**Background**
An integrator equips turning shops that make small steel shafts. Operators there check run-out by hand with a dial gauge, and bad parts sometimes return to the good ones. The integrator wants an electro-pneumatic bench station that holds and turns one shaft, measures its run-out, shows the result and keeps rejects apart. Each station is fitted to one customer's site, with the integrator's own cabinet for computer, 24 V supply and safety relay.

**Goals**
- Take plain steel shafts of 4 to 8 mm diameter, 30 to 80 mm long. Setting masters of the same length weigh up to 0.2 kg.
- Show run-out in steps of 0.002 mm or finer. A part that is taken out and reloaded must repeat within 0.02 mm.
- Finish a check within 6 s of loading, for 600 parts a shift.
- Prove that each bad part has gone into a locked, see-through container.
- Let the integrator renew wearing parts on site with hand tools.

**Constraints**
- Bench space is 850 mm wide, 600 mm deep and 700 mm high, without the leads to the cabinet.
- Two people carry the station: 35 kg at most, without the cabinet.
- It stands loose on the bench. A hand's push or pull of 50 N, even at its highest point, must not tip it.
- It carries the integrator's 18.5 inch monitor: 460 mm wide, 2.8 kg, VESA 75 mount, with its own mains lead. The screen must stay visible above the work.
- Supply: air at 6 bar; 24 V DC, 50 W.
- Hands work close by. No closing movement may trap them with more than 75 N, the usual limit for powered guards. At an emergency stop the air is vented, and nothing may fall.
- Parts arrive with a film of oil.
- Five stations a year. The maker is a small special-machine builder; one fitter assembles each station, and no moulds or dies will be made.

**Design reasoning**

**What the shaft and the operator ask for**

The worst work to hold is a 0.2 kg master. Even with all its weight at the far end, 57 mm outside the jaws, it levers with 2 N x 57 mm = 0.11 N m. The measurement is harder: 0.02 mm must repeat on a spindle that will have errors of its own. The third case is a hand under a moving head.

**Design decisions**

1. **Hold the shaft at one end.** Running between centres would need a centre hole in every part. Rollers would add their own errors and need setting for each diameter. A three-jaw chuck takes 4 to 8 mm without resetting.

2. **Measure the spindle's error and subtract it.** With a single pin, the spindle would have to be nearly perfect: the measuring point lies 147 mm past the front bearing, on bearings only 63 mm apart. So two pins read at once. One touches the shaft 5 mm outside the jaws. The other, 13 mm behind it, touches the chuck's hardened nose, whose bore also centres the closing sleeve. Errors common to both cancel. Tilt between the two places remains, about 13/63, or a fifth, of the difference between the bearings' errors. One turn with a ground bar zeroes the part that repeats.

3. **Lower the head for measuring.** A fixed head could sit above the pins, but then an 8 mm shaft would lie 35 mm above the retracted tips. The small ball guides (45 mm rail, 20 mm carriage) allow only 25 mm. Set lower, it would make the operator load right over the pins. A bought air slide lowers the head 20 mm onto two adjustable stop bolts, and each pin then rises no more than 17 mm.

4. **Limit the force on a hand.** The slide has two 20 mm pistons with 10 mm rods.
   - Lifting at 2 bar gives 628 mm² x 0.2 = 125 N against a 33 N head.
   - Lowering at 0.5 bar gives 471 mm² x 0.05 = 24 N. With the weight and a 0.2 kg master, that is 59 N. At 0.8 bar it would be 73 N, and 0.05 bar too much on the regulator would break the limit.
   - At the full 6 bar it would be 283 N, so the lowering side has a locked regulator and a relief valve.
   - A piloted check valve on the lifting side holds the head when the air is vented. The other side vents, so the head can be raised by hand.

5. **Put the cylinder inside the chuck.** A standing cylinder behind the spindle would push 73.5 N through bearings preloaded with only 60 N. A 20 mm piston in the chuck keeps that force within it. A locked regulator holds its closing line at 2.5 bar, so the piston gives 294 mm² x 0.25 = 73.5 N. It drives a sleeve with a cone of slope 0.4 over three jaws. Without friction each jaw would press with 73.5/3/0.4 = 61 N; at 6 bar it would be 147 N, too much for a fingertip. The seals' friction takes 31 N of the push, so I count on a grip of only 20 N, to be tested. The jaws open to 8.6 mm and close to 3 mm, and grip a 4 mm shaft after 5.75 of 7 mm stroke. Air arrives through a rotary union with three X-rings on a 20 mm journal. A piloted check valve with a hand release keeps the jaws shut on the work when the air is vented. Valve 2 has two coils, so that it stays where it is at a stop and doesn't shut open jaws on a finger.

6. **Turn through a belt.** Seal drag decides the torque. Assuming 20 N on each of three seals at 10 mm radius, it is 0.6 N m, to be tested. A NEMA 17 stepper gives 0.28 N m running, so direct drive would stall. Pulleys of 16 and 60 teeth give 0.28 x 3.75 x 0.95 = 1.0 N m. The motor then sits beside the spindle. Peak belt pull is 1.4 N m / 19.1 mm = 73 N, little for two 6001 bearings.

7. **Press the pins with springs.** A 12 mm cylinder at 6 bar pushes with 68 N, over three times a jaw's grip, and would move the work. A soft spring of 0.039 N/mm presses with 1.5 N on the shaft and 1.9 N on the nose. The cylinder only releases the arm and draws it back. Linear encoders with 0.001 mm steps read the slides directly. The pins' tips are flat over 4 mm, so a small sideways error doesn't change the reading.

8. **Count rejects as they fall.** Clear 8 mm acrylic walls stand on the base plate. A 26 mm hole in the lid leads through an inductive ring sensor, which sees steel. An 80 mm shaft drops clear of the ring, whose underside is 134 mm above the floor. With walls 40 mm lower, two crossed 8 mm shafts below it would already leave it standing in the ring. The sill stays low, so that a hand still reaches the floor. The front flap has a cam lock, and the hinge and wall screws have a pin in their hexagon, so that a plain key doesn't fit them.

9. **Let one plate carry everything.** A 700 x 500 x 12 mm aluminium plate weighs 11.3 kg and spreads the feet. Two posts of 40 mm profile hold the monitor, its lower edge about 300 mm above the bench. Valves and interface board sit behind it.

10. **Keep tubes and leads sorted.** Tubes of 4 mm run down behind the left post; the two to the head end in free loops. Two short tubes turn with the chuck. The board's eleven plugs for motor, valves and sensors all differ, so the fitter can't swap them. The monitor's leads and the board's two leads to the cabinet go down behind the right post.

**Making five a year**

- Base plate: trimmed on the router, drilled through a template.
- Frame: sawn profile. Monitor plate, flat bars, covers and box walls: laser-cut; most are then drilled or tapped.
- Lift bracket, housings, slide bars and arms: milled 6061. Fixture: milled steel.
- Spindle housing: both bearing seats and the union's pilot are bored in one pass, so they share an axis.
- Nose: C45, hardened; bore and outside ground at one holding, because the second pin relies on it.
- Closing sleeve: case-hardened and ground to its own nose, with 0.005 mm play. Jaws: hardened O1, ground as a set.
- Bought: air slide, cylinders, valves, regulator, ball guides, encoders, motor, belt drive, bearings, seals, sensors, lock and hinges.

**Assembly and service**

1. Fit dowels and feet to the plate, then rail, posts, slot nuts, monitor plate, valves, board and regulator.
2. Build the lift bracket aside; dowel it on, then fit slide and head plate.
3. Build the pin fixture aside and dowel it to its sub-plate.
4. Build the head: spindle and bearings, union, belt drive. Tighten the union's and collar's elbows before the chuck disc covers them. Add the chuck.
5. Fit head, box and monitor, then tubes and leads. Set stop bolts, switches, regulators and throttles.

For new union seals, work stop, chuck, disc, elbows, collar and bearing cap come off in that order. The sleeve follows with its seals, and the bearings stay in place.

**Check against the brief**

- Shafts 4 to 8 mm, 30 to 80 mm long: met. At 30 mm the pin's tip just reaches the end: 23 + 5 + 2 mm.
- 0.2 kg master: to be tested with the grip, about 20 N a jaw.
- Steps of 0.002 mm: met, 0.001 mm.
- Repeat within 0.02 mm: to be tested. The sleeve's 0.005 mm play alone lets it shift and tilt in the 29 mm of bore that guides it. At the gauge pin, 10.5 mm further out, the work can move by 0.005 mm x (1 + 2 x 10.5/29) = 0.0086 mm between two loadings, and the run-out by twice that, 0.017 mm. That leaves only 0.003 mm for all other errors, which must be added up before release, and the sleeve must still slide freely. A play of 0.01 mm would give 0.034 mm.
- 6 s: met, about 4 s of movement at the drives' speeds, with two turns.
- 600 parts a shift: to be tested. The seals then run 600 x 2 x 63 mm = 75 m a shift.
- Locked, proven rejects: the lock is met against bare hands, but not yet against plain keys: one still reaches the six box screws in the 38 mm under the base plate, and without them the box lifts off, so they need a pin in their hexagon too; whether the ring sees the smallest shaft, 4 x 30 mm, is to be tested. An 80 mm shaft that lands upright on more than 134 - 80 = 54 mm of parts still stands in the ring, and a finger fits the hole, so the box must be emptied before the heap is that deep. The cabinet must call for that after a set count of rejects, still to be worked out.
- Wearing parts renewed on site: met for union seals and work stop; jaws are replaced as a ground set, and a measuring pin, which is pressed in, together with its arm.
- Space: met, about 760 x 560 x 603 mm with the coiled lead and the flap open, against 850 x 600 x 700 mm.
- 35 kg: met, 30 kg estimated.
- One fitter, no moulds or dies: met. The made pieces need none, and the heaviest single piece is the 11.3 kg plate.
- Tipping: met. 50 N x 0.60 m = 30 N m, against 294 N x 0.17 m = 50 N m about the front feet.
- Monitor on VESA 75, visible above the work: met. The plate's holes are 75 mm apart; the screen starts 350 mm above the bench, and the work's axis lies at 247 mm.
- 6 bar: met, all forces here are reckoned at that or less. 50 W: to be tested; the valves take 6 W of it. The board's rails are laid out for 24 V x 3 A = 72 W, so the real draw of motor and sensors must be added up first.
- Film of oil: to be tested, for the jaws' grip and for the acrylic.
- 75 N: to be tested. With a 0.2 kg master in the chuck the head presses with 24 N + 35 N = 59 N, which must be tried on the slide. Rising, it pushes with 125 N - 33 N = 92 N, but nothing stands above it to trap a hand. A pin's arm is drawn down with 51 N at most, and the turning chuck's elbows push with up to 1.4 N m / 25 mm = 56 N. The collar's elbows start only 17 mm from the axis, where it is 82 N, so the motor's current must be set down from 1.2 A to 1.0 A. That gives about 69 N and still leaves 0.8 N m for turning. A fingertip at the closing jaws is to be tested too. Without friction it meets 61 N from each of the three. A fold of skin between only two of them would meet 73.5/0.4/1.73 = 106 N, or 61 N after the seals' 31 N of friction. Friction is no safeguard, so either the closing pressure must come down to 1.75 bar, which costs grip, or the work stop's prongs must also cover the jaws' last 5 mm; that must be tried as well. At a stop the check valve keeps a finger caught until its release button, behind the monitor, is pressed; whether the operator reaches it with the other hand is to be tested. If not, the release must move to the front.
- Nothing falls at a stop: not yet shown for the head, which stays up only as long as its tube and seals are tight. The check valve sits in the manifold, so a leak beyond it lets the head sink up to 20 mm. How long it holds must be tested, and the slide needs a lock if that is too short. To be tested for the work: without its check valve the chuck would lose its grip when vented, and a shaft could drop out. With 2.5 bar kept in, 20 N on 21 mm of jaw can hold up to 0.42 N m, against the master's 0.11 N m; how long the seals hold is to be tested.

Two more weak spots remain. If a pin's arm jams, its cylinder pulls 51 N at 32 mm, or 1.6 N m on a very small guide. A hand trapped at the chuck's tip loads the slide with 59 N x 183 mm = 11 N m. Both need checking against the suppliers' ratings.

design.py (build123d, millimetres) builds the pieces and their assembly, and ends with product, the parts list, where each made piece names the folder of its shop programs. Its other words: bodies: what moves as one, the first standing still; joins: how the copies of a body hold; joints: a tree, each at 0 in the pose drawn; after: joints that move first; holds_by: the pair that keeps a setting, or hand, or load; stops: copies that meet at the end of a range; loops: pins that close a linkage; couples: gears, screws, belts and cables; followers: pushed along until they touch; springs: their two ends; cables: drawn only; order: each copy with the way it comes from, and how far; show: about six seconds of the product at work; along: threaded on before the wire is fixed; yearly: how many are made in a year; spec: the ratings, loads, sizes and flows of such a product; drives: what moves each axis; tools: tool points with their payload. Part 1 of 4:

FILE: design.py
"""Electro-pneumatic bench station: a belt-driven spindle with an air chuck on a lift slide, two gauge pins, a locked reject box and a monitor."""
from math import acos, atan2, cos, degrees, pi, radians, sin, sqrt, tan

from build123d import *


UP, DOWN, LEFT, RIGHT, FRONT, REAR = (0, 0, 1), (0, 0, -1), (-1, 0, 0), (1, 0, 0), (0, -1, 0), (0, 1, 0)

# Metric screws, by size
PITCH = {2.5: 0.45, 3: 0.5, 4: 0.7, 5: 0.8, 6: 1, 8: 1.25}
CORE = {2.5: 2.05, 3: 2.5, 4: 3.3, 5: 4.2, 6: 5, 8: 6.8}
CLEAR = {2.5: 2.9, 3: 3.4, 4: 4.5, 5: 5.5, 6: 6.6, 8: 9}
COUNTERBORE = {3: 6, 4: 8, 5: 9.5, 6: 11, 8: 14}
CAP_HEAD = {2.5: 4.5, 3: 5.5, 4: 7, 5: 8.5, 6: 10, 8: 13}
BUTTON_HEAD = {3: 5.7, 4: 7.6, 6: 10.5}
HEX_KEY = {2.5: 2, 3: 2.5, 4: 3, 5: 4, 6: 5, 8: 6}
LEAD_IN = 0.5

# Base plate
BASE_L, BASE_W, BASE_T, TOP = 700, 500, 12, 50
BASE_CORNER = 0.5  # breaks the four upright edges
FOOT_INSET = 25
FEET = [(x, y) for x in (FOOT_INSET, BASE_L - FOOT_INSET) for y in (FOOT_INSET, BASE_W - FOOT_INSET)]
EARTH, EARTH_WASHER_T = (178, 112), 0.6  # the toothed washer bites through the anodising
DOWEL_PROUD, DOWEL_DEPTH, DOWEL_TIGHT = 6, 8, 0.02  # a dowel is pressed into a hole that is reamed under size, and slips into the other
DOWEL_SLOT, DOWEL_PLAY = 1, 0.02  # how much longer and wider a dowel's slot is than the dowel

# Frame of 40 x 40 profile, slot 8
PROFILE, PROFILE_R, SLOT_W, SLOT_LIP, SLOT_DEPTH, CHAMBER_W, CHAMBER_DEPTH = 40, 4, 8.2, 4.3, 12.2, 20, 7
VOID = (12, 17.5)
FRAME_X, FRAME_Y, FRAME_W, POST_L = 500, 280, 400, 495
POST_X = (FRAME_X - (FRAME_W - PROFILE) / 2, FRAME_X + (FRAME_W - PROFILE) / 2)
FRAME_FRONT, FRAME_LEFT = FRAME_Y - PROFILE / 2, FRAME_X - FRAME_W / 2
RAIL_Z = TOP + POST_L + PROFILE / 2
BOTTOM_RAIL_L, BOTTOM_RAIL_SCREWS, TOP_RAIL_SCREWS = FRAME_W - 2 * PROFILE, (-90, 90), tuple(x - FRAME_X for x in POST_X)
POST_THREAD, RAIL_SINK = 22, 13

# Monitor, and what its plate carries behind it; the plate's places are (x, z) from its centre
MONITOR_W, MONITOR_H, MONITOR_CHIN, MONITOR_D, MONITOR_Z, SCREEN = 460, 275, 29, 51, 465, (412, 234)
SCOOP, SCOOP_DEPTH = [(68, -172), (88, -139), (236, -128), (236, -172)], 4  # one on each side of the chin's tongue
PLATE_H, PLATE_T = 140, 5
PLATE_SCREWS = [(x, z) for x in TOP_RAIL_SCREWS for z in (-55, 55)]
VESA = [(x, z) for x in (-37.5, 37.5) for z in (-37.5, 37.5)]  # VESA 75
MANIFOLD_AT, MANIFOLD_SCREWS, VALVE_X, VALVE_PORT_Y = (-110, -30), (-32, 32), (-18, -6, 6, 18), (6, 16)
DUMP_AT, DUMP_SCREWS = (-110, 48), ((-22, -6), (2, 6))
BOARD_AT, BOARD_W, BOARD_H, BOARD_T, BOARD_HOLE, BOARD_LIFT, COVER_LIFT = (104, 0), 90, 130, 1.6, 3.2, 8, 20
BOARD_HOLES, BOARD_STUD, COVER_STUD = [(x, y) for x in (-40, 28) for y in (-60, 60)] + [(-40, 16)], 4, 6
COVER_T, COVER_W, COVER_H, COVER_FLANGE = 1.5, 90, 137, 28
CONTROL_SOCKET, SUPPLY_SOCKET, SOCKET_POSTS = (-29, -18), (-29, 34), 47.04  # D-sub, 25 ways
COVER_WINDOWS = [(CONTROL_SOCKET, 18, 58), (SUPPLY_SOCKET, 26, 26)]  # the MSTB plug stands 11.2 to one side of its pins
# JST series and poles: no two leads have the same plug
FIELD_PLUGS = {"dump valve": ("XH", 2), "manifold": ("XH", 6), "pressure": ("XH", 3), "lift up": ("PH", 2), "lift down": ("GH", 2), "motor": ("XH", 4), "encoder": ("PH", 4),
               "home": ("PH", 3), "reference": ("GH", 4), "gauge": ("GH", 5), "reject": ("GH", 3)}
FIELD_X, FIELD_PITCH, FIELD_GAP, LEAD_LIFT = 38, {"XH": 2.5, "PH": 2, "GH": 1.25}, 6.4, 2.6
FIELD_W = [FIELD_GAP + FIELD_PITCH[series] * (poles - 1) for series, poles in FIELD_PLUGS.values()]
FIELD_Y = {name: (sum(FIELD_W[k + 1:]) - sum(FIELD_W[:k])) / 2 for k, name in enumerate(FIELD_PLUGS)}
CLAMP_X, CLAMP_W, CLAMP_H, CLAMP_SCREWS, CLAMP_GAP, FOAM_T = 49, 10, 20.5, (-65, 65), 1.2, 3  # the strain relief beside the plugs
HOLDER_Z, HOLDER_WINDOW = (130, 300), ((6, 46), (2, 11.5))
BAY_W, BAY_TOP, BAY_D, MONITOR_PLUGS, MONITOR_PLUG_END = 150, -88, 24, {55: 24, 10: 34}, -110  # mains and video plug: x and width

# Flat bars on the left post, with the filter regulator and the pressure switch
BAR_W, BAR_T, BAR_SCREWS = 25, 5, (-6.5, 6.5)
REGULATOR_BAR_Z, REGULATOR_BAR_ENDS = 523.5, (-12, 86)
REGULATOR_Y, REGULATOR_DROP, REGULATOR_OUT, REGULATOR_BODY, REGULATOR_SCREWS = 55, 41.5, 29, 40, (-20, 20)
SWITCH_BAR_Z, SWITCH_BAR_ENDS, SWITCH_X, SWITCH_SCREWS = 207.5, (-66, 18), -57, (-5, 5)

# Lift bracket; places are from the slide's mounting face and the spindle's plane
LIFT_X, AXIS_Y, AXIS_Z = 120, 58, 247
LIFT_W, LIFT_FOOT_L, LIFT_FOOT_T, UPRIGHT_T, UPRIGHT_H = 80, 70, 12, 15, 103
LIFT_FOOT_SCREWS = [(x, y) for x in (-62, -33) for y in (-29, 29)]
LIFT_DOWELS = [(-47.5, -18), (-47.5, 18)]
UPRIGHT_SCREWS, GUSSET_SCREW_X, GUSSET_SCREW_Z = (-25, 25), -40, (20, 50)
UPRIGHT_DOWELS = [(-UPRIGHT_T / 2, y) for y in (-35, 35)]
GUSSET_T, GUSSET_H, GUSSET_TOE, GUSSET_TOP, GUSSET_RELIEF = 10, 77, 8, 10, 4
STOP_Y = (-27, 27)

# Air slide table and head plate
LIFT_STROKE = 20
SLIDE_Z, SLIDE_W, SLIDE_BODY, SLIDE_L, SLIDE_D, SLIDE_GAP, END_PLATE_T = 83, 76, 30, 94, 48, 23, 10
SLIDE_SCREWS = [(0, 69), (-28, 17), (28, 17)]
SLIDE_DOWELS = [(0, 10), (0, 52)]  # the slide is bought with a pin hole and a slot in its body, and in its end plate
SLIDE_RODS, REED_X, SLIDE_PORTS = [(17, -22), (17, 22)], (11, 20), (14, 52)
HEAD_PLATE_X, HEAD_PLATE_T = (-17, 65), 12
HEAD_PLATE_Z = SLIDE_Z + SLIDE_L + SLIDE_GAP + END_PLATE_T
HEAD_PLATE_SCREWS = [(24, -33.5), (24, 33.5), (12, 0), (39, 0)]
HEAD_PLATE_DOWELS = [(42, -11), (42, 11)]

# Head; places on the end faces are (y, z) from the spindle's axis
HEAD_W, HEAD_H, HEAD_EDGE = 56, 50, 2
HOUSING_X, HOUSING_L, BELT_HOUSING_L, BELT_HOUSING_W, BELT_WALL, BELT_SIDE, BELT_R, BELT_COVER_T, CAP_T = 105, 80, 37, 125, 7, 4, 12, 3, 11
HOUSING_SCREWS, HOUSING_SINK = [(x, y) for x in (15, 51) for y in (-21, 21)], 8
HOUSING_DOWELS = [(33, -21), (33, 21)]
BELT_SCREWS, BELT_DOWELS = [(y, z) for y in (-14, 14) for z in (-16, 16)], [(-20, 0), (20, 0)]
CAP_SCREWS, SLEEVE_PIN = [(y, z) for y in (-21, 21) for z in (-18, 18)], (19.3, 0)
COVER_SCREWS = [(y, z) for y in (4.5 - HEAD_W / 2, BELT_HOUSING_W - HEAD_W / 2 - 4.5) for z in (-20.5, 20.5)]
ACCESS_X, ACCESS_D, HOME_X, HOME_GAP, CAM_R = -19, 12, -28, 1, 13
PLUG_X, PLUG_Y = -27, (30, 68)

# Belt drive: 2 mm pitch, 108 teeth
BELT_PITCH, BELT_W, BELT_BACK, BELT_X, SPINDLE_TEETH, MOTOR_TEETH, MOTOR_Y = 2, 6, 0.7, -15, 60, 16, 68.6
MOTOR_SIZE, MOTOR_L, MOTOR_PILOT, MOTOR_SHAFT, MOTOR_SLOT = 42, 39, 22, 5, 2  # NEMA 17
MOTOR_SCREWS = [(y, z) for y in (-15.5, 15.5) for z in (-15.5, 15.5)]
PULLEY_X, PULLEY_HUB, PULLEY_L, CAM_T = -23.5, 7.5, 15.5, 8

# Spindle, bearings and rotary union; lengths are along the axis from the housing's left face
BEARING_BORE, BEARING_OD, BEARING_W, BEARING_X, SHOULDER_BORE, WAVE_GAP = 12, 28, 8, (6, 69), 24, 0.6  # 6001
SPACER_L, SPACER_BORE, SPACER_D = BEARING_X[1] - BEARING_X[0] - BEARING_W, 12.2, 15.6
SEAT_D, SEAT_LAND, WAIST_D, UNDERCUT_D, UNDERCUT_W = BEARING_BORE + 0.01, 2, 11.8, 11.6, 2  # seats m5
JOURNAL_X = BEARING_X[1] + BEARING_W
TAIL_X, TAIL_D, TAIL_FLAT, NUT_THREAD, NUT_RELIEF = -33, 8, 3.4, (-4, 4.5), (4.5, 6.5)
SHOULDER_D, SHOULDER_L, JOURNAL_D, SPINDLE_END = 16, 2, 20, 123
UNION_BORE, UNION_D, UNION_END, UNION_FLANGE, UNION_FLANGE_T = 20.1, 34, 118.5, 44, 3
SEAL_X, SEAL_ROOT, SEAL_GROOVE, SEAL_CORD, X_RING = (94.5, 104.5, 114.5), 23.2, 2, 1.5, 1.78
AIR_X, AIR_GROOVE, AIR_ROOT, UNION_PORTS, GREASE_PORTS = (99.5, 109.5), 3, 23, (185, 350), (148, 313)
GREASE_PLUG_L, GREASE_PLUG_SINK, GREASE_RUN_OUT = 4, 0.4, 0.8  # each plug is tightened into its thread's run-out, with fresh anaerobic thread sealant after every greasing
COLLAR_X, COLLAR_PORT_X, COLLAR_PORTS, DRILLING_R, DRILLING_D, COLLAR_PIN = (119, 134), 126.5, (105, 195), 6, 2.5, 330
COLLAR_PIN_HOLE = 3.05  # the socket centres the collar, so its pin has room
COLLAR_SCREW_R, COLLAR_SCREWS, COLLAR_SINK = 13.5, (60, 150, 240, 330), 5.5
FACE_RING, FINE_CORD, FACE_RING_DEPTH = 3, 1, 0.75
PORT_THREAD, PORT_SPOT, PORT_SINK = 5.5, 9, 0.6

# Chuck; lengths are from the face between disc and body, angles from the rear over the top
# Every screw that turns with the spindle or the motor, or rides on a pin's arm, is set with thread locker
CHUCK_X, DISC_D, DISC_T, DISC_RECESS, CHUCK_D, CHUCK_L = 142, 56, 10, 2, 50, 40
CHUCK_BORE, SPIGOT_L, PISTON_T, CHUCK_STROKE, ROD_D, CHUCK_WALL = 20, 4, 7, 7, 10, 5
BORE_L = SPIGOT_L + CHUCK_STROKE + PISTON_T
ROOM_X, ROOM_D, NOSE_X = BORE_L + CHUCK_WALL, 30.6, 37
RING_ROOT, ROD_RING_ROOT, ROD_RING_X, ROD_THREAD = 17.5, 12.5, BORE_L + CHUCK_WALL / 2, 8  # M8 x 1
# The jaws open to 8.6 and close to 3, for shafts of 4 to 8 that are 30 long or more
PAD_R, TAPER, PAD_X, FINGER_X, WORK_D = 4.3, 0.4, 52, 73, 4
JAW_STROKE = TAPER * CHUCK_STROKE
JAW_ANGLES, JAW_T, JAW_SLOT_W, JAW_FOOT, JAW_SLOT_R, JAW_PLAY, FINGER, NECK_R, CREST_R = (70, 190, 310), 4, 4.1, (8, 19), 21, 0.05, (6, 10.1), 6.6, 11.5
PLUNGER_X, PLUNGER_PLAY, THROAT_D, MOUTH_D, SLOT_END, SLOT_FLOOR = (23.5, 66.5), 0.005, 14, 20, 56.5, 5.1
LUG_T, LUG_W, LUG_R, LUG_ROOT, PIN_R, CROSS_PIN_HOLE = 6, 11, 14, 10, 11, 2.98
STOP_ROD_D, STOP_ROD_X, STOP_ROD_BORE, STOP_RING_ROOT, STOP_RING_X = 5, (-4, 43.5), 5.1, 3.5, 14
WORK_STOP_D, WORK_STOP_BORE, WORK_STOP_FLOOR, FLUTE_W, FLUTE_FLOOR = 13.8, 8.5, 47.5, 4.4, 3
NOSE_D, NOSE_BORE, NOSE_END, NOSE_FLANGE = 24, 21, 68, 47
CHUCK_SCREW_R, CHUCK_SCREWS = 20, (10, 130, 250)
CHUCK_PORTS, PORT_CORE, PORT_JET, GREASE_HOLE = ((80, 5.2), (222, 17.1)), 16, 1.5, 3.2
GREASE_ANGLE, GREASE_FLAT, GREASE_X, GREASE_SCREW_X, GREASE_HOLE_X, GREASE_W, GREASE_T = 160, 21, (6, 30), 14, 26.5, 26, 1

# Fixture; places are from the sub-plate's centre
FIXTURE_X, FIXTURE_Y, SUB_L, SUB_W, SUB_T = 300, 80, 200, 100, 12
SUB_SCREWS = [(x, y) for x in (-89, 89) for y in (-40, 40)]
SUB_DOWELS = [(-65, -30), (65, 30)]
SOLE_AT, SOLE_L, SOLE_W, SOLE_T = (-2, -2), 188, 30, 6
SOLE_SCREWS, SOLE_DOWELS = [(x, y) for x in (-70, 70) for y in (-7, 7)], [(-86, 0), (86, 0)]
PILLAR_X, PILLAR_T, PILLAR_SCREWS, PILLAR_Z = (-36, 36), 10, (-7, 7), TOP + SUB_T + SOLE_T
TALL_SPARE_HOLES, SHORT_SPARE_HOLES = [(7, 67), (7, 33), (3, 25)], [(0, 36)]
HANGER_T, HANGER_SCREWS = 10, (4, 20)

# Gauge unit; places are from the middle of the guide block's lower front edge
GUIDE_X, GUIDE_Y, GUIDE_Z, GUIDE_W, GUIDE_H, GUIDE_T, SHELF_D, SHELF_T = 318.5, 66, 120, 56, 61, 14, 51, 16
KEEPER_T, WINDOW_W, WINDOW_Z, NOTCH_W, NOTCH_H = 7, 25, 13, 11, 6
CHANNEL_W, CHANNEL_DEPTH, LEDGE_W, LEDGE_DEPTH, RIB_H = 26, 8.5, 39, 3.6, 0.8
KEEPER_SCREWS = [(x, z) for x in (-22, 22) for z in (7, 52)]
CHEEK_T, CHEEK_Y, CHEEK_Z, CHEEK_SCREWS = 10, (-6, 42), (4, 44), [(8, 15), (8, 29)]
SHELF_SCREW, SHELF_SINK, SHELF_DOWEL = (15.5, 19), 2, (15.5, 11)
# Miniature ball guides, size 5
TRACK_W, TRACK_H, TRACK_Z, TRACK_SCREWS = 5, 3.7, (15, 60), (22.5, 37.5, 52.5)
CARRIAGE_W, CARRIAGE_H, CARRIAGE_L, CARRIAGE_Z, CARRIAGE_SCREWS = 12, 6, 20, 26, (-3.5, 3.5)
BAR_FACE, BAR_FRONT, BAR_BACK, BAR_Z, BAR_STEP_Z, BAR_L, BAR_SEAT, FLANGE_T, FLANGE_X = 11, -4, CHANNEL_DEPTH - CARRIAGE_H, 18, 34, 45, 1, 2, 18.5
PIN_STROKE = 20  # the reference pin meets the nose after 7; the gauge pin meets a shaft of 8 after 15, and one of 4 after 17
ARM_T, ARM_W, ARM_SCREW_Y, HOOK_HOLE, PIN_X, PIN_D, PIN_L, PIN_SHANK, PIN_SHANK_L = 10, 12, -1, 7, 6.5, 5, 15, 4, 7
# Each spring gives 0.039 N a mm. Less the slide's weight of 0.4 N, it presses the pin on the work with 1.5 N and on the nose with 1.9 N
SPRING_AT, SPRING_D, SPRING_WIRE, SPRING_COILS, SPRING_FREE, SPRING_ROD_D, SPRING_ROD_L = (8, 19.5), 4.5, 0.35, 55, 112, 3, 90
READER_AT, READER_WINDOW, READER_SCREWS, READER_FLANGE_T, SCALE_W, SCALE_T, SCALE_Z = (16, 43), (7, 14), (-10, 10), 2.5, 5, 0.8, (19, 47)
CYLINDER_AT, CYLINDER_SIZE, CYLINDER_L, CYLINDER_PORTS = (15, 38), 25, 42, (7, 35)
CYLINDER_SCREWS = [(s, s) for s in (-7.75, 7.75)]  # 15.5 square, of a compact cylinder of bore 12

# Reject box; places are from the middle of its lower front edge
BOX_X, BOX_Y, BOX_L, BOX_W, BOX_H, WALL, MAT_T = 600, 35, 180, 120, 146, 8, 3
BOX_INNER, SILL_H, FLAP_GAP, FLAP_SWING = BOX_L - 2 * WALL, 54, 0.5, 2
SIDE_SCREWS_Y, SILL_SCREWS_X, SILL_SCREWS_Z, BACK_SCREWS_Z = (20, 100), (-52, 52), (33,), (20, 126)
DROP_AT, DROP_D, SENSOR_SCREWS, SENSOR_T = (10, 59), 26, (-26, 26), 12
GROMMET_AT, GROMMET_HOLE, FLOOR_HOLE = (DROP_AT[0], 133), 10, 4.8
HINGE_X, HINGE_L, LEAF_W, LEAF_T, KNUCKLE = (-54, 54), 50, 26, 1.5, 5
FLAP_OPEN = 120.15  # the spare key meets the base plate's front edge; if it swings aside, the flap sinks 1.5 more, until the key in the lock meets it
HINGE_Z, HINGE_SCREWS = SILL_H + FLAP_GAP / 2, [(-17, 11), (0, 19), (17, 11)]
LOCK_Z, LOCK_D, LOCK_FLATS, LOCK_L = 114, 16, 14, 19
STRIKE_L, STRIKE_D, STRIKE_H, STRIKE_SCREWS = 36, 10.5, 15, (-11, 11)
KEY_EYE, RING_R = (-29, -7), 9.5


# ---------------------------------------------------------------- features

def facing(point, way, across=None):
    """A place at the point, with its z along way and its x along across."""
    return Plane(origin=point, z_dir=way, x_dir=across).location


def polar(r, angle, z=0):
    return (r * cos(radians(angle)), r * sin(radians(angle)), z)


def both(size):
    return (-size / 2, size / 2)


def block(x, y, z, mode=Mode.ADD):
    with Locations((x[0], y[0], z[0])):
        Box(x[1] - x[0], y[1] - y[0], z[1] - z[0], align=Align.MIN, mode=mode)


def boss(d, length, way, *points, mode=Mode.ADD):
    with Locations(*[facing(p, way) for p in points]):
        Cylinder(d / 2, length, align=(Align.CENTER, Align.CENTER, Align.MIN), mode=mode)


def prism(plane, corners, length, mode=Mode.ADD):
    extrude(plane * Face(Wire.make_polygon(corners)), length, dir=plane.z_dir, mode=mode)


def hexagon(flats, z0, z1):
    prism(Plane.XY.offset(z0), [polar(flats / sqrt(3), 60 * k) for k in range(6)], z1 - z0)


def half_section(profile):
    return Face(Wire.make_polygon([(r, 0, z) for r, z in profile]))


def turned(profile, mode=Mode.ADD):
    revolve(half_section(profile), Axis.Z, mode=mode)


def sunk(steps, face, points):
    """Cuts a round hole of (diameter, depth) steps into the face that looks along `face`."""
    cutter = Solid.revolve(half_section([(0, 0), *[(d / 2, -depth) for d, depth in steps], (0, -steps[-1][1])][:None if steps[-1][0] else -1]), 360, Axis.Z)
    add([cutter.moved(facing(p, face)) for p in points], mode=Mode.SUBTRACT)


def drill_point(d):
    return d / 2 / tan(radians(59))


def drilled(d, depth, face, points, blind=False):
    sunk([(d, 0), (d, depth), *([(0, depth + drill_point(d))] if blind else [])], face, points)


def tapped(size, depth, face, points):
    """A blind thread, drilled two and a half pitches deeper."""
    core, end = CORE[size], depth + 2.5 * PITCH[size]
    sunk([(size, 0), (size, depth), (core, depth), (core, end), (0, end + drill_point(core))], face, points)


def counterbored(size, through, face, points, sink=None):
    sink = sink or size + 0.5
    sunk([(COUNTERBORE[size], 0), (COUNTERBORE[size], sink), (CLEAR[size], sink), (CLEAR[size], through)], face, points)


def countersunk(size, through, face, points):
    """For ISO 10642 heads."""
    sunk([(2.24 * size, 0), (CLEAR[size], (2.24 * size - CLEAR[size]) / 2), (CLEAR[size], through)], face, points)


def press_holes(d, depth, face, points, blind=False):
    """Reamed under size, so that they grip bought m6 pins of this diameter."""
    drilled(d - DOWEL_TIGHT, depth, face, points, blind)


def dowel_seats(d, depth, face, points, blind=False):
    """A reamed hole, and a slot that points at it and takes up the error of the dowels' pitch."""
    hole, slot = map(Vector, points)
    drilled(d, depth, face, [hole], blind)
    with BuildSketch(Plane(origin=slot, x_dir=slot - hole, z_dir=face)) as seat:
        SlotCenterToCenter(DOWEL_SLOT, d + DOWEL_PLAY)
    extrude(seat.sketch, depth, dir=-Vector(face), mode=Mode.SUBTRACT)


def air_port(r, angle, z, core_to):
    """An M5 port with a spot face, on a round piece of radius r."""
    sunk([(PORT_SPOT, 0), (PORT_SPOT, PORT_SINK), (5, PORT_SINK), (5, PORT_SINK + PORT_THREAD), (CORE[5], PORT_SINK + PORT_THREAD), (CORE[5], r - core_to),
          (0, r - core_to + drill_point(CORE[5]))], polar(1, angle), [polar(r, angle, z)])


def on_z(places, z):
    return [(x, y, z) for x, y in places]


def on_y(places, y):
    return [(x, y, z) for x, z in places]


def on_x(places, x):
    return [(x, y, z) for y, z in places]


def shifted(places, du, dv):
    return [(u + du, v + dv) for u, v in places]


def groove(r, root, middle, width):
    """Four corners of a groove in a turned profile that rises along z."""
    return [(r, middle - width / 2), (root / 2, middle - width / 2), (root / 2, middle + width / 2), (r, middle + width / 2)]


# ---------------------------------------------------------------- base and frame

BOX_FLOOR_SCREWS = [(s * (BOX_L - WALL) / 2, y) for s in (-1, 1) for y in SIDE_SCREWS_Y] + [(x, WALL / 2) for x in SILL_SCREWS_X]


def make_base_plate():
    with BuildPart() as plate:
        block((0, BASE_L), (0, BASE_W), (-BASE_T, 0))
        fillet(plate.edges().filter_by(Axis.Z), BASE_CORNER)
        drilled(8, BASE_T, UP, on_z(FEET + [(FRAME_X + x, FRAME_Y) for x in BOTTOM_RAIL_SCREWS], 0))
        drilled(CLEAR[8], BASE_T, UP, [(x, FRAME_Y, 0) for x in POST_X])
        drilled(6, BASE_T, UP, on_z(shifted(LIFT_FOOT_SCREWS, LIFT_X, AXIS_Y) + shifted(SUB_SCREWS, FIXTURE_X, FIXTURE_Y), 0))
        press_holes(6, BASE_T, UP, on_z(shifted(LIFT_DOWELS, LIFT_X, AXIS_Y) + shifted(SUB_DOWELS, FIXTURE_X, FIXTURE_Y), 0))
        drilled(FLOOR_HOLE, BASE_T, UP, on_z(shifted(BOX_FLOOR_SCREWS, BOX_X, BOX_Y), 0))
        drilled(5, BASE_T, UP, on_z([EARTH], 0))
    return plate.part


def profile_section():
    """Outline and corner voids of the slotted profile."""
    h = PROFILE / 2
    slot = [(SLOT_W / 2, h), (SLOT_W / 2, h - SLOT_LIP), (CHAMBER_W / 2, h - SLOT_LIP), (CHAMBER_W / 2, h - CHAMBER_DEPTH), (CHAMBER_W / 2 - SLOT_DEPTH + CHAMBER_DEPTH, h - SLOT_DEPTH)]
    corner = [(h - PROFILE_R + PROFILE_R * cos(radians(a)), h - PROFILE_R + PROFILE_R * sin(radians(a))) for a in range(0, 91, 15)]
    side = corner + slot + [(-x, y) for x, y in reversed(slot)]
    void = [(VOID[0], VOID[0]), (VOID[1], VOID[0]), (VOID[1], VOID[1]), (VOID[0], VOID[1])]
    quarters = [lambda x, y: (x, y), lambda x, y: (-y, x), lambda x, y: (-x, -y), lambda x, y: (y, -x)]
    return [turn(*p) for turn in quarters for p in side], [[turn(*p) for p in void] for turn in quarters]


def profile_bar(length):
    outline, voids = profile_section()
    start = Plane.XY.offset(-length / 2)
    prism(start, outline, length)
    for void in voids:
        prism(start, void, length, Mode.SUBTRACT)
    boss(CORE[8], length, UP, start.origin, mode=Mode.SUBTRACT)


def make_post():
    with BuildPart() as post:
        profile_bar(POST_L)
        for end in (-1, 1):
            drilled(8, POST_THREAD, (0, 0, end), [(0, 0, end * POST_L / 2)])
    return post.part


def rail(length, screws):
    with BuildPart() as bar:
        profile_bar(length)
        counterbored(8, PROFILE, REAR, [(0, PROFILE / 2, z) for z in screws], RAIL_SINK)
    return bar.part


def make_top_rail():
    return rail(FRAME_W, TOP_RAIL_SCREWS)


def make_bottom_rail():
    return rail(BOTTOM_RAIL_L, BOTTOM_RAIL_SCREWS)


PLATE_M4 = [(MANIFOLD_AT[0] + x, MANIFOLD_AT[1]) for x in MANIFOLD_SCREWS] + shifted(DUMP_SCREWS, *DUMP_AT)
PLATE_M3 = shifted([(-x, y) for x, y in BOARD_HOLES], *BOARD_AT) + [(CLAMP_X, z) for z in CLAMP_SCREWS]


def make_monitor_plate():
    with BuildPart() as plate:
        with BuildSketch():
            RectangleRounded(FRAME_W, PLATE_H, 4)
        extrude(amount=PLATE_T)
        for d, places in ((CLEAR[6], PLATE_SCREWS), (CLEAR[4], VESA), (4, PLATE_M4), (3, PLATE_M3)):
            drilled(d, PLATE_T, UP, on_z(places, PLATE_T))
    return plate.part


def flat_bar(ends, size, threads):
    with BuildPart() as bar:
        block(ends, both(BAR_W), (0, BAR_T))
        fillet(bar.edges().filter_by(Axis.Z), 1)
        drilled(CLEAR[5], BAR_T, UP, [(0, y, BAR_T) for y in BAR_SCREWS])
        drilled(size, BAR_T, UP, on_z(threads, BAR_T))
    return bar.part


def make_regulator_bar():
    return flat_bar(REGULATOR_BAR_ENDS, 5, [(REGULATOR_Y + y, 0) for y in REGULATOR_SCREWS])


def make_switch_bar():
    return flat_bar(SWITCH_BAR_ENDS, 3, [(SWITCH_X, z) for z in SWITCH_SCREWS])


def make_interface_board():
    with BuildPart() as board:
        block(both(BOARD_W), both(BOARD_H), (0, BOARD_T))
        drilled(BOARD_HOLE, BOARD_T, UP, on_z(BOARD_HOLES + shifted([(0, y) for y in both(SOCKET_POSTS)], *CONTROL_SOCKET), BOARD_T))
    return board.part


def make_board_cover():
    """A roof over the board, with a flange at the top and one at the bottom."""
    with BuildPart() as cover:
        block(both(COVER_W), both(COVER_H + 2 * COVER_T), (COVER_T - COVER_FLANGE, COVER_T))
        fillet(cover.edges().filter_by(Axis.X).group_by(Axis.Z)[-1], 2 * COVER_T)
        with BuildPart(mode=Mode.SUBTRACT) as room:
            block(both(COVER_W), both(COVER_H), (-COVER_FLANGE, 0))
            fillet(room.edges().filter_by(Axis.X).group_by(Axis.Z)[-1], COVER_T)
        drilled(CLEAR[3], COVER_T, UP, on_z(BOARD_HOLES, COVER_T))
        with BuildSketch():
            for centre, width, height in COVER_WINDOWS:
                with Locations(centre):
                    RectangleRounded(width, height, 2)
        extrude(amount=COVER_T, mode=Mode.SUBTRACT)
    return cover.part


# ---------------------------------------------------------------- lift

def make_lift_foot():
    with BuildPart() as foot:
        block((-LIFT_FOOT_L, 0), both(LIFT_W), (0, LIFT_FOOT_T))
        counterbored(6, LIFT_FOOT_T, UP, on_z(LIFT_FOOT_SCREWS, LIFT_FOOT_T))
        counterbored(6, LIFT_FOOT_T, DOWN, [(-UPRIGHT_T / 2, y, 0) for y in UPRIGHT_SCREWS])
        counterbored(5, LIFT_FOOT_T, DOWN, [(GUSSET_SCREW_X, 0, 0)])
        dowel_seats(6, DOWEL_DEPTH, DOWN, on_z(LIFT_DOWELS, 0), blind=True)
        press_holes(4, LIFT_FOOT_T, UP, on_z(UPRIGHT_DOWELS, LIFT_FOOT_T))
    return foot.part


SLIDE_UP = SLIDE_Z - TOP - LIFT_FOOT_T


def make_lift_upright():
    with BuildPart() as upright:
        block((-UPRIGHT_T, 0), both(LIFT_W), (0, UPRIGHT_H))
        counterbored(5, UPRIGHT_T, LEFT, on_x(shifted(SLIDE_SCREWS, 0, SLIDE_UP), -UPRIGHT_T))
        press_holes(4, UPRIGHT_T, RIGHT, on_x(shifted(SLIDE_DOWELS, 0, SLIDE_UP), 0))
        dowel_seats(4, DOWEL_DEPTH, DOWN, on_z(UPRIGHT_DOWELS, 0), blind=True)
        counterbored(5, UPRIGHT_T, RIGHT, [(0, 0, z) for z in GUSSET_SCREW_Z])
        tapped(6, 16.5, DOWN, [(-UPRIGHT_T / 2, y, 0) for y in UPRIGHT_SCREWS])
        tapped(6, 16.5, UP, [(-UPRIGHT_T / 2, y, UPRIGHT_H) for y in STOP_Y])
    return upright.part


def make_gusset():
    reach = LIFT_FOOT_L - UPRIGHT_T
    with BuildPart() as gusset:
        prism(Plane.XZ.offset(-GUSSET_T / 2), [(-reach, 0), (-GUSSET_RELIEF, 0), (0, GUSSET_RELIEF), (0, GUSSET_H), (-GUSSET_TOP, GUSSET_H), (-reach, GUSSET_TOE)], GUSSET_T)
        tapped(5, 12, RIGHT, [(0, 0, z) for z in GUSSET_SCREW_Z])
        tapped(5, 11, DOWN, [(GUSSET_SCREW_X + UPRIGHT_T, 0, 0)])
    return gusset.part


def make_head_plate():
    with BuildPart() as plate:
        block(HEAD_PLATE_X, both(LIFT_W), (0, HEAD_PLATE_T))
        counterbored(5, HEAD_PLATE_T, UP, on_z(HEAD_PLATE_SCREWS, HEAD_PLATE_T))
        drilled(4, HEAD_PLATE_T, UP, on_z(shifted(HOUSING_SCREWS, HOUSING_X - LIFT_X, 0), HEAD_PLATE_T))
        press_holes(4, HEAD_PLATE_T, UP, on_z(HEAD_PLATE_DOWELS + shifted(HOUSING_DOWELS, HOUSING_X - LIFT_X, 0), HEAD_PLATE_T))
    return plate.part


# ---------------------------------------------------------------- head

def head_block(x, width=HEAD_W):
    """The head's section, with its two upper edges bevelled."""
    y0, y1, z = -HEAD_W / 2, width - HEAD_W / 2, HEAD_H / 2
    prism(Plane.YZ.offset(x[0]), [(y0, -z), (y1, -z), (y1, z - HEAD_EDGE), (y1 - HEAD_EDGE, z), (y0 + HEAD_EDGE, z), (y0, z - HEAD_EDGE)], x[1] - x[0])


def make_spindle_housing():
    seat = HOUSING_L - BEARING_X[0]
    with BuildPart() as housing:
        head_block((0, HOUSING_L))
        sunk([(BEARING_OD + 2 * LEAD_IN, 0), (BEARING_OD, LEAD_IN), (BEARING_OD, seat), (SHOULDER_BORE, seat), (SHOULDER_BORE, HOUSING_L)], RIGHT, [(HOUSING_L, 0, 0)])
        counterbored(4, HEAD_H, UP, on_z(HOUSING_SCREWS, HEAD_H / 2), HOUSING_SINK)
        dowel_seats(4, DOWEL_DEPTH, DOWN, on_z(HOUSING_DOWELS, -HEAD_H / 2), blind=True)
        tapped(4, 9, LEFT, on_x(BELT_SCREWS, 0))
        press_holes(3, 7, LEFT, on_x(BELT_DOWELS, 0), blind=True)
        tapped(4, 11, RIGHT, on_x(CAP_SCREWS, HOUSING_L))
        press_holes(3, 7, RIGHT, on_x([SLEEVE_PIN], HOUSING_L), blind=True)
    return housing.part


def make_belt_housing():
    floor = Plane.YZ.offset(-BELT_WALL)
    with BuildPart() as housing:
        head_block((-BELT_HOUSING_L, 0), BELT_HOUSING_W)
        with BuildSketch(floor), Locations(((BELT_HOUSING_W - HEAD_W) / 2, 0)):
            RectangleRounded(BELT_HOUSING_W - 2 * BELT_SIDE, HEAD_H - 2 * BELT_SIDE, BELT_R)
        extrude(amount=BELT_WALL - BELT_HOUSING_L, mode=Mode.SUBTRACT)
        # The motor slides in slots to tension the belt
        with BuildSketch(floor):
            with Locations((MOTOR_Y, 0)):
                SlotCenterToCenter(MOTOR_SLOT, MOTOR_PILOT + 0.2)
            with Locations(*shifted(MOTOR_SCREWS, MOTOR_Y, 0)):
                SlotCenterToCenter(MOTOR_SLOT, CLEAR[3])
        extrude(amount=BELT_WALL, mode=Mode.SUBTRACT)
        drilled(SHOULDER_BORE, BELT_WALL, LEFT, [(-BELT_WALL, 0, 0)])
        counterbored(4, BELT_WALL, LEFT, on_x(BELT_SCREWS, -BELT_WALL), 4)
        dowel_seats(3, BELT_WALL, LEFT, on_x(BELT_DOWELS, -BELT_WALL))
        tapped(3, 8, LEFT, on_x(COVER_SCREWS, -BELT_HOUSING_L))
        drilled(ACCESS_D, BELT_SIDE + 2, UP, [(ACCESS_X, y, HEAD_H / 2) for y in (0, MOTOR_Y)])
        drilled(8, BELT_SIDE + 1, DOWN, [(HOME_X, 0, -HEAD_H / 2)])  # M8 x 1 for the home switch
        drilled(3, BELT_SIDE, DOWN, [(PLUG_X, y, -HEAD_H / 2) for y in PLUG_Y])
    return housing.part


def make_belt_cover():
    with BuildPart() as cover:
        head_block((-BELT_COVER_T, 0), BELT_HOUSING_W)
        countersunk(3, BELT_COVER_T, LEFT, on_x(COVER_SCREWS, -BELT_COVER_T))
    return cover.part


def make_bearing_cap():
    with BuildPart() as cap:
        head_block((0, CAP_T))
        sunk([(UNION_FLANGE + 0.4, 0), (UNION_FLANGE + 0.4, UNION_FLANGE_T), (UNION_D + 1, UNION_FLANGE_T), (UNION_D + 1, CAP_T)], LEFT, [(0, 0, 0)])
        counterbored(4, CAP_T, RIGHT, on_x(CAP_SCREWS, CAP_T))
    return cap.part


JOURNAL_R = JOURNAL_D / 2 - 0.01
SPINDLE_PROFILE = [
    (TAIL_D / 2 - LEAD_IN, TAIL_X), (TAIL_D / 2 - 0.01, TAIL_X + LEAD_IN), (TAIL_D / 2 - 0.01, NUT_THREAD[0]),
    (BEARING_BORE / 2 - 0.7, NUT_THREAD[0]), (BEARING_BORE / 2, NUT_THREAD[0] + 0.7), (BEARING_BORE / 2, NUT_RELIEF[0] + 0.5), (SEAT_D / 2, NUT_RELIEF[1] - 0.5), (SEAT_D / 2, JOURNAL_X),
    (SHOULDER_D / 2, JOURNAL_X), (SHOULDER_D / 2, JOURNAL_X + SHOULDER_L), (JOURNAL_R - LEAD_IN, JOURNAL_X + SHOULDER_L), (JOURNAL_R, JOURNAL_X + SHOULDER_L + LEAD_IN),
    (JOURNAL_R, SPINDLE_END - 2 * LEAD_IN), (JOURNAL_R - LEAD_IN, SPINDLE_END)]
SPINDLE_RELIEFS = [(sum(NUT_RELIEF) / 2, BEARING_BORE - 1.5, NUT_RELIEF[1] - NUT_RELIEF[0]), (JOURNAL_X - UNDERCUT_W / 2, UNDERCUT_D, UNDERCUT_W)]
WAIST_X = (BEARING_X[0] + BEARING_W + SEAT_LAND, BEARING_X[1] - SEAT_LAND)
WAIST = [(WAIST_D / 2 + 0.2, WAIST_X[0]), (WAIST_D / 2, WAIST_X[0] + 2), (WAIST_D / 2, WAIST_X[1] - 2), (WAIST_D / 2 + 0.2, WAIST_X[1])]


def make_spindle():
    """The union's seals run on its ground journal."""
    with BuildPart() as spindle:
        turned([(0, TAIL_X), *SPINDLE_PROFILE, (0, SPINDLE_END)])
        turned(WAIST, Mode.SUBTRACT)
        for x, root, width in SPINDLE_RELIEFS:
            turned(groove(SHOULDER_D, root, x, width), Mode.SUBTRACT)
        block(both(TAIL_D), (TAIL_FLAT, TAIL_D), (TAIL_X, PULLEY_X + PULLEY_HUB), Mode.SUBTRACT)
        block(both(TAIL_D), (-TAIL_D, -TAIL_FLAT), (TAIL_X, PULLEY_X), Mode.SUBTRACT)
        # Two drillings lead the air from the union's grooves to the collar, each through an O-ring in the end face
        for x, angle in zip(AIR_X, COLLAR_PORTS):
            mouth = [polar(DRILLING_R, angle, SPINDLE_END)]
            drilled(DRILLING_D, SPINDLE_END - x + 1, UP, mouth, blind=True)
            drilled(FACE_RING + 2 * FINE_CORD, FACE_RING_DEPTH, UP, mouth)
            drilled(2, JOURNAL_D / 2 - DRILLING_R, polar(1, angle), [polar(JOURNAL_D / 2, angle, x)])
        tapped(5, 12, UP, [(0, 0, SPINDLE_END)])
        press_holes(3, 6, UP, [polar(DRILLING_R, COLLAR_PIN, SPINDLE_END)], blind=True)
    return spindle.part


COLLAR_PROFILE = [(UNION_D / 2 - LEAD_IN, COLLAR_X[0]), (UNION_D / 2 - 0.01, COLLAR_X[0] + LEAD_IN), (UNION_D / 2 - 0.01, COLLAR_X[1] - LEAD_IN), (UNION_D / 2 - LEAD_IN, COLLAR_X[1])]
COLLAR_SOCKET = [(JOURNAL_D / 2 + LEAD_IN, COLLAR_X[0]), (JOURNAL_D / 2, COLLAR_X[0] + LEAD_IN), (JOURNAL_D / 2, SPINDLE_END)]


def make_collar():
    """One screw holds it on the spindle's end, and a dowel drives it. With it and the cap off, the sleeve and its seals draw off to the right, and the bearings stay on."""
    with BuildPart() as collar:
        turned([(0, SPINDLE_END), *COLLAR_SOCKET[::-1], *COLLAR_PROFILE, (0, COLLAR_X[1])])
        counterbored(5, COLLAR_X[1] - SPINDLE_END, UP, [(0, 0, COLLAR_X[1])], COLLAR_SINK)
        for angle in COLLAR_PORTS:
            air_port(UNION_D / 2, angle, COLLAR_PORT_X, DRILLING_R)
            drilled(DRILLING_D, COLLAR_PORT_X - SPINDLE_END, DOWN, [polar(DRILLING_R, angle, SPINDLE_END)], blind=True)
        drilled(COLLAR_PIN_HOLE, 3.5, DOWN, [polar(DRILLING_R, COLLAR_PIN, SPINDLE_END)], blind=True)
        tapped(3, 6.5, UP, [polar(COLLAR_SCREW_R, a, COLLAR_X[1]) for a in COLLAR_SCREWS])
    return collar.part


def make_spacer():
    """The nut clamps it between the inner rings. The outer rings are free, so that the wave spring preloads both bearings."""
    with BuildPart() as tube:
        boss(SPACER_D, SPACER_L, UP, (0, 0, 0))
        drilled(SPACER_BORE, SPACER_L, UP, [(0, 0, SPACER_L)])
    return tube.part


SLEEVE_X = JOURNAL_X + WAVE_GAP
SLEEVE_PROFILE = [
    (BEARING_OD / 2 - 0.3, SLEEVE_X), (BEARING_OD / 2 - 0.01, SLEEVE_X + 0.3), (BEARING_OD / 2 - 0.01, HOUSING_L), (UNION_FLANGE / 2, HOUSING_L),
    (UNION_FLANGE / 2, HOUSING_L + UNION_FLANGE_T), (UNION_D / 2, HOUSING_L + UNION_FLANGE_T), (UNION_D / 2, UNION_END - LEAD_IN), (UNION_D / 2 - LEAD_IN, UNION_END)]
SLEEVE_BORE = [(UNION_BORE / 2 + LEAD_IN, SLEEVE_X), (UNION_BORE / 2, SLEEVE_X + LEAD_IN), (UNION_BORE / 2, UNION_END)]
SLEEVE_GROOVES = sorted([(x, SEAL_ROOT, SEAL_GROOVE) for x in SEAL_X] + [(x, AIR_ROOT, AIR_GROOVE) for x in AIR_X])
SLEEVE_WALL, GREASE_THREAD = (UNION_D - JOURNAL_D) / 2 + 1, GREASE_PLUG_SINK + GREASE_PLUG_L + GREASE_RUN_OUT


def make_union_sleeve():
    """Three X-rings stand still in its grooves, squeezed 10%. They are greased through a plugged hole in each air groove."""
    with BuildPart() as sleeve:
        turned(SLEEVE_PROFILE + SLEEVE_BORE[::-1])
        for x, root, width in SLEEVE_GROOVES:
            turned(groove(JOURNAL_R, root, x, width), Mode.SUBTRACT)
        for x, angle, grease in zip(AIR_X, UNION_PORTS, GREASE_PORTS):
            sunk([(PORT_SPOT, 0), (PORT_SPOT, PORT_SINK), (5, PORT_SINK), (5, SLEEVE_WALL)], polar(1, angle), [polar(UNION_D / 2, angle, x)])
            sunk([(3, 0), (3, GREASE_THREAD), (CORE[3], GREASE_THREAD), (CORE[3], SLEEVE_WALL)], polar(1, grease), [polar(UNION_D / 2, grease, x)])
        drilled(3.1, UNION_FLANGE_T, DOWN, on_z([SLEEVE_PIN], HOUSING_L))
    return sleeve.part


def make_home_cam():
    with BuildPart() as cam:
        with BuildSketch():
            Circle(CAM_R - 4)
            with BuildSketch(mode=Mode.PRIVATE) as lobe:
                Circle(CAM_R)
                Rectangle(8, 2 * CAM_R, align=(Align.CENTER, Align.MAX), mode=Mode.INTERSECT)
            add(lobe.sketch)
            fillet([v for v in vertices() if -CAM_R + 2 < v.Y < 0], 3.5)
        extrude(amount=CAM_T)
        drilled(TAIL_D, CAM_T, UP, [(0, 0, CAM_T)])
        drilled(4, CAM_R, FRONT, [(0, -CAM_R, CAM_T / 2)])
    return cam.part


# ---------------------------------------------------------------- chuck

SPIGOT_R = CHUCK_BORE / 2 - 0.02
DISC_PROFILE = [(DISC_D / 2 - 1, -DISC_T), (DISC_D / 2, 1 - DISC_T), (DISC_D / 2, -1), (DISC_D / 2 - 1, 0), (SPIGOT_R, 0), (SPIGOT_R, SPIGOT_L - 0.3), (SPIGOT_R - 0.3, SPIGOT_L)]
DISC_RING_X, DISC_SINK = 1.8, 3


def make_chuck_disc():
    with BuildPart() as disc:
        turned([(0, -DISC_T), *DISC_PROFILE, (0, SPIGOT_L)])
        turned(groove(CHUCK_BORE, RING_ROOT, DISC_RING_X, SEAL_GROOVE), Mode.SUBTRACT)
        sunk([(UNION_D + 2 * LEAD_IN, 0), (UNION_D, LEAD_IN), (UNION_D, DISC_RECESS)], DOWN, [(0, 0, -DISC_T)])
        counterbored(3, DISC_T, UP, [polar(COLLAR_SCREW_R, a) for a in COLLAR_SCREWS], DISC_SINK + 0.5)
        drilled(4, DISC_T, UP, [polar(CHUCK_SCREW_R, a) for a in CHUCK_SCREWS])
        drilled(STOP_ROD_D, SPIGOT_L - STOP_ROD_X[0] + 1, UP, [(0, 0, SPIGOT_L)], blind=True)
    return disc.part


CHUCK_PROFILE = [(CHUCK_D / 2 - LEAD_IN, 0), (CHUCK_D / 2, LEAD_IN), (CHUCK_D / 2, CHUCK_L - LEAD_IN), (CHUCK_D / 2 - LEAD_IN, CHUCK_L)]
CYLINDER_BORE = [(CHUCK_BORE / 2 + LEAD_IN, 0), (CHUCK_BORE / 2, 2 * LEAD_IN), (CHUCK_BORE / 2, BORE_L)]
ROD_LEAD_IN = [(ROD_D / 2 + LEAD_IN, BORE_L), (ROD_D / 2, BORE_L + LEAD_IN / tan(radians(30)))]
ROOM_BORE = [(NOSE_FLANGE / 2, CHUCK_L), (NOSE_FLANGE / 2, NOSE_X), (ROOM_D / 2, NOSE_X), (ROOM_D / 2, ROOM_X), (ROD_D / 2, ROOM_X)]


def make_chuck_body():
    with BuildPart() as body:
        turned(CHUCK_PROFILE + ROOM_BORE + (CYLINDER_BORE + ROD_LEAD_IN)[::-1])
        turned(groove(ROD_D / 2 - 1, ROD_RING_ROOT, ROD_RING_X, SEAL_GROOVE), Mode.SUBTRACT)
        with BuildSketch(Plane.XY.offset(ROOM_X)), PolarLocations(JAW_SLOT_R / 2, 3, JAW_ANGLES[0]):
            RectangleRounded(JAW_SLOT_R, JAW_SLOT_W, 1.7)
        extrude(amount=NOSE_X - ROOM_X, mode=Mode.SUBTRACT)
        drilled(CLEAR[4], NOSE_X, UP, [polar(CHUCK_SCREW_R, a, NOSE_X) for a in CHUCK_SCREWS])
        for angle, x in CHUCK_PORTS:
            air_port(CHUCK_D / 2, angle, x, PORT_CORE)
            drilled(PORT_JET, PORT_CORE - CHUCK_BORE / 2 + 2, polar(1, angle), [polar(PORT_CORE, angle, x)])
        with Locations(Rotation(0, 0, GREASE_ANGLE)):
            block((GREASE_FLAT, CHUCK_D), both(CHUCK_D), GREASE_X, Mode.SUBTRACT)
        tapped(3, 6, polar(1, GREASE_ANGLE), [polar(GREASE_FLAT, GREASE_ANGLE, GREASE_SCREW_X)])
        drilled(GREASE_HOLE, 9, polar(1, GREASE_ANGLE), [polar(GREASE_FLAT, GREASE_ANGLE, GREASE_HOLE_X)])
    return body.part


def make_grease_cover():
    with BuildPart() as cover:
        block((GREASE_X[0] + 0.1 - GREASE_SCREW_X, GREASE_X[1] - 0.1 - GREASE_SCREW_X), both(GREASE_W), (0, GREASE_T))
        fillet(cover.edges().filter_by(Axis.Z), 1)
        drilled(CLEAR[3], GREASE_T, UP, [(0, 0, GREASE_T)])
    return cover.part


PISTON_R, ROD_R, PISTON_FACE_R, PISTON_X, HUB_END = CHUCK_BORE / 2 - 0.05, ROD_D / 2 - 0.05, 7, SPIGOT_L + PISTON_T, PLUNGER_X[0] + LUG_T
PISTON_PROFILE = [(PISTON_FACE_R, SPIGOT_L), (PISTON_FACE_R, SPIGOT_L + 1), (PISTON_R - 0.3, SPIGOT_L + 1), (PISTON_R, SPIGOT_L + 1.3), (PISTON_R, PISTON_X - 1.3), (PISTON_R - 0.3, PISTON_X - 1),
                  (PISTON_FACE_R, PISTON_X - 1), (PISTON_FACE_R, PISTON_X), (ROD_R, PISTON_X), (ROD_R, PLUNGER_X[0] - 0.6), (ROD_R - 0.2, PLUNGER_X[0]),
                  (ROD_THREAD / 2, PLUNGER_X[0]), (ROD_THREAD / 2, HUB_END - 0.6), (ROD_THREAD / 2 - 0.6, HUB_END)]
PISTON_RING_X, ROD_RELIEF, SPANNER_HOLES = SPIGOT_L + PISTON_T / 2, (PLUNGER_X[0] + 0.75, ROD_THREAD - 1.3, 1.5), [(s * 5, 0) for s in (-1, 1)]

def make_piston():
    """Hollow, for the stop rod. A pin spanner screws it into the plunger. It floats on its seals, and the plunger guides it."""
    with BuildPart() as piston:
        turned([(STOP_ROD_BORE / 2, SPIGOT_L + LEAD_IN), (STOP_ROD_BORE / 2 + LEAD_IN, SPIGOT_L), *PISTON_PROFILE, (STOP_ROD_BORE / 2, HUB_END)])
        turned(groove(CHUCK_BORE, RING_ROOT, PISTON_RING_X, SEAL_GROOVE), Mode.SUBTRACT)
        turned(groove(ROD_D, ROD_RELIEF[1], ROD_RELIEF[0], ROD_RELIEF[2]), Mode.SUBTRACT)
        drilled(2, 3, DOWN, on_z(SPANNER_HOLES, SPIGOT_L), blind=True)
    return piston.part


PLUNGER_R, CONE_X, CROSS_PIN_X = (NOSE_BORE - PLUNGER_PLAY) / 2, PLUNGER_X[1] - (MOUTH_D - THROAT_D) / 2 / TAPER, PLUNGER_X[0] + LUG_T / 2
FORK_ANGLES, PLUNGER_RELIEF, HUB_FLOOR = [angle - JAW_ANGLES[0] for angle in JAW_ANGLES], (HUB_END + 0.75, NOSE_BORE - 0.6, 1.5), HUB_END + 0.5


def make_plunger():
    """The closing sleeve, ground to suit its nose's bore. Its cone, true to its outside, presses the jaws in right over their pads. Its cross pins only open them."""
    with BuildPart() as plunger:
        with BuildSketch(Plane.XY.offset(PLUNGER_X[0])):
            with PolarLocations(LUG_R / 2, 3):
                Rectangle(LUG_R, LUG_W)
            fillet([v for v in vertices() if Vector(v.X, v.Y).length < LUG_R - 1], LUG_ROOT)
        extrude(amount=LUG_T)
        turned([(0, HUB_END), (PLUNGER_R, HUB_END), (PLUNGER_R, PLUNGER_X[1]), (MOUTH_D / 2, PLUNGER_X[1]), (THROAT_D / 2, CONE_X), (THROAT_D / 2, HUB_FLOOR), (0, HUB_FLOOR)])
        turned(groove(NOSE_BORE, PLUNGER_RELIEF[1], PLUNGER_RELIEF[0], PLUNGER_RELIEF[2]), Mode.SUBTRACT)
        drilled(ROD_THREAD, LUG_T + 1, DOWN, [(0, 0, PLUNGER_X[0])])
        for angle in FORK_ANGLES:
            side = Vector(polar(1, angle + 90))
            with BuildSketch(Plane(polar(SLOT_FLOOR, angle, SLOT_END / 2), x_dir=UP, z_dir=polar(1, angle))):
                SlotOverall(SLOT_END, JAW_SLOT_W)
            extrude(amount=LUG_R, mode=Mode.SUBTRACT)
            drilled(CROSS_PIN_HOLE, LUG_W, side, [Vector(polar(PIN_R, angle, CROSS_PIN_X)) + side * LUG_W / 2])
    return plunger.part


def cone_r(x):
    """The radius of the open plunger's cone, and the height of the open jaw's back."""
    return THROAT_D / 2 + TAPER * (x - CONE_X)


WEDGE, CREST_X, RAMP_X, JAW_STOCK = degrees(atan2(TAPER, 1)), CONE_X + (CREST_R - THROAT_D / 2) / TAPER, CONE_X + 2, 0.15
JAW_BACK = [(cone_r(x) - JAW_STROKE, x) for x in (CONE_X + 0.5, CREST_X + 0.5)]


def make_jaw(ground=True):
    """x along the spindle, y outward. Its foot stands between the body and the nose, so that the work isn't drawn along as it closes. The three are ground as a set, pad and back."""
    rear, front = ROOM_X + JAW_PLAY / 2, NOSE_X - JAW_PLAY / 2
    roots = [(NOSE_X + 0.3, JAW_FOOT[0]), (PAD_X - 1.7, FINGER[0]), (CONE_X + 0.3, NECK_R), (SLOT_END - 2.5, NECK_R), (front, FINGER[1])]
    with BuildPart() as jaw:
        with BuildSketch(Plane.XY.offset(-JAW_T / 2)):
            Polygon((rear, JAW_FOOT[0]), roots[0], (NOSE_X + 3, FINGER[0]), roots[1], (PAD_X, PAD_R), (FINGER_X - LEAD_IN, PAD_R), (FINGER_X, PAD_R + LEAD_IN), (FINGER_X, CREST_R - 2), (FINGER_X - 2, CREST_R),
                    (CREST_X - JAW_STOCK / TAPER, CREST_R), (RAMP_X, cone_r(RAMP_X) + JAW_STOCK), roots[2], roots[3], (SLOT_END - 6, FINGER[1]), roots[4], (front, JAW_FOOT[1]), (rear, JAW_FOOT[1]), align=None)
            fillet([vertices().sort_by_distance((*root, 0))[0] for root in roots], 1.6)
            with Locations((CROSS_PIN_X + CHUCK_STROKE / 2, PIN_R + JAW_STROKE / 2)):
                SlotCenterToCenter(sqrt(CHUCK_STROKE ** 2 + JAW_STROKE ** 2) + 0.4, 3.2, rotation=WEDGE, mode=Mode.SUBTRACT)
        extrude(amount=JAW_T)
        if ground:
            wheel = Solid.revolve(half_section([*JAW_BACK, *[(CREST_R, x) for r, x in JAW_BACK[::-1]]]), 360, Axis.Z)
            add(facing((0, JAW_STROKE, 0), RIGHT, FRONT) * wheel, mode=Mode.SUBTRACT)
    return jaw.part


STOP_ROD_R, STOP_RING_GROOVE = STOP_ROD_D / 2 + 0.01, (STOP_RING_X, STOP_RING_ROOT, 1.5)
STOP_ROD_PROFILE = [(STOP_ROD_R - 0.3, STOP_ROD_X[0]), (STOP_ROD_R, STOP_ROD_X[0] + 1), (STOP_ROD_R, STOP_ROD_X[1] - 0.2), (STOP_ROD_R - 0.2, STOP_ROD_X[1])]


def make_stop_rod():
    """Pressed into the disc, it carries the work stop through piston and plunger."""
    with BuildPart() as rod:
        turned([(0, STOP_ROD_X[0]), *STOP_ROD_PROFILE, (0, STOP_ROD_X[1])])
        turned(groove(STOP_ROD_D, STOP_RING_ROOT, STOP_RING_X, STOP_RING_GROOVE[2]), Mode.SUBTRACT)
        tapped(2.5, 7, UP, [(0, 0, STOP_ROD_X[1])])
    return rod.part


WORK_STOP_MOUTH = [(WORK_STOP_BORE / 2 + 2 * LEAD_IN, NOSE_END), (WORK_STOP_BORE / 2, NOSE_END - 2 * LEAD_IN), (WORK_STOP_BORE / 2, WORK_STOP_FLOOR)]
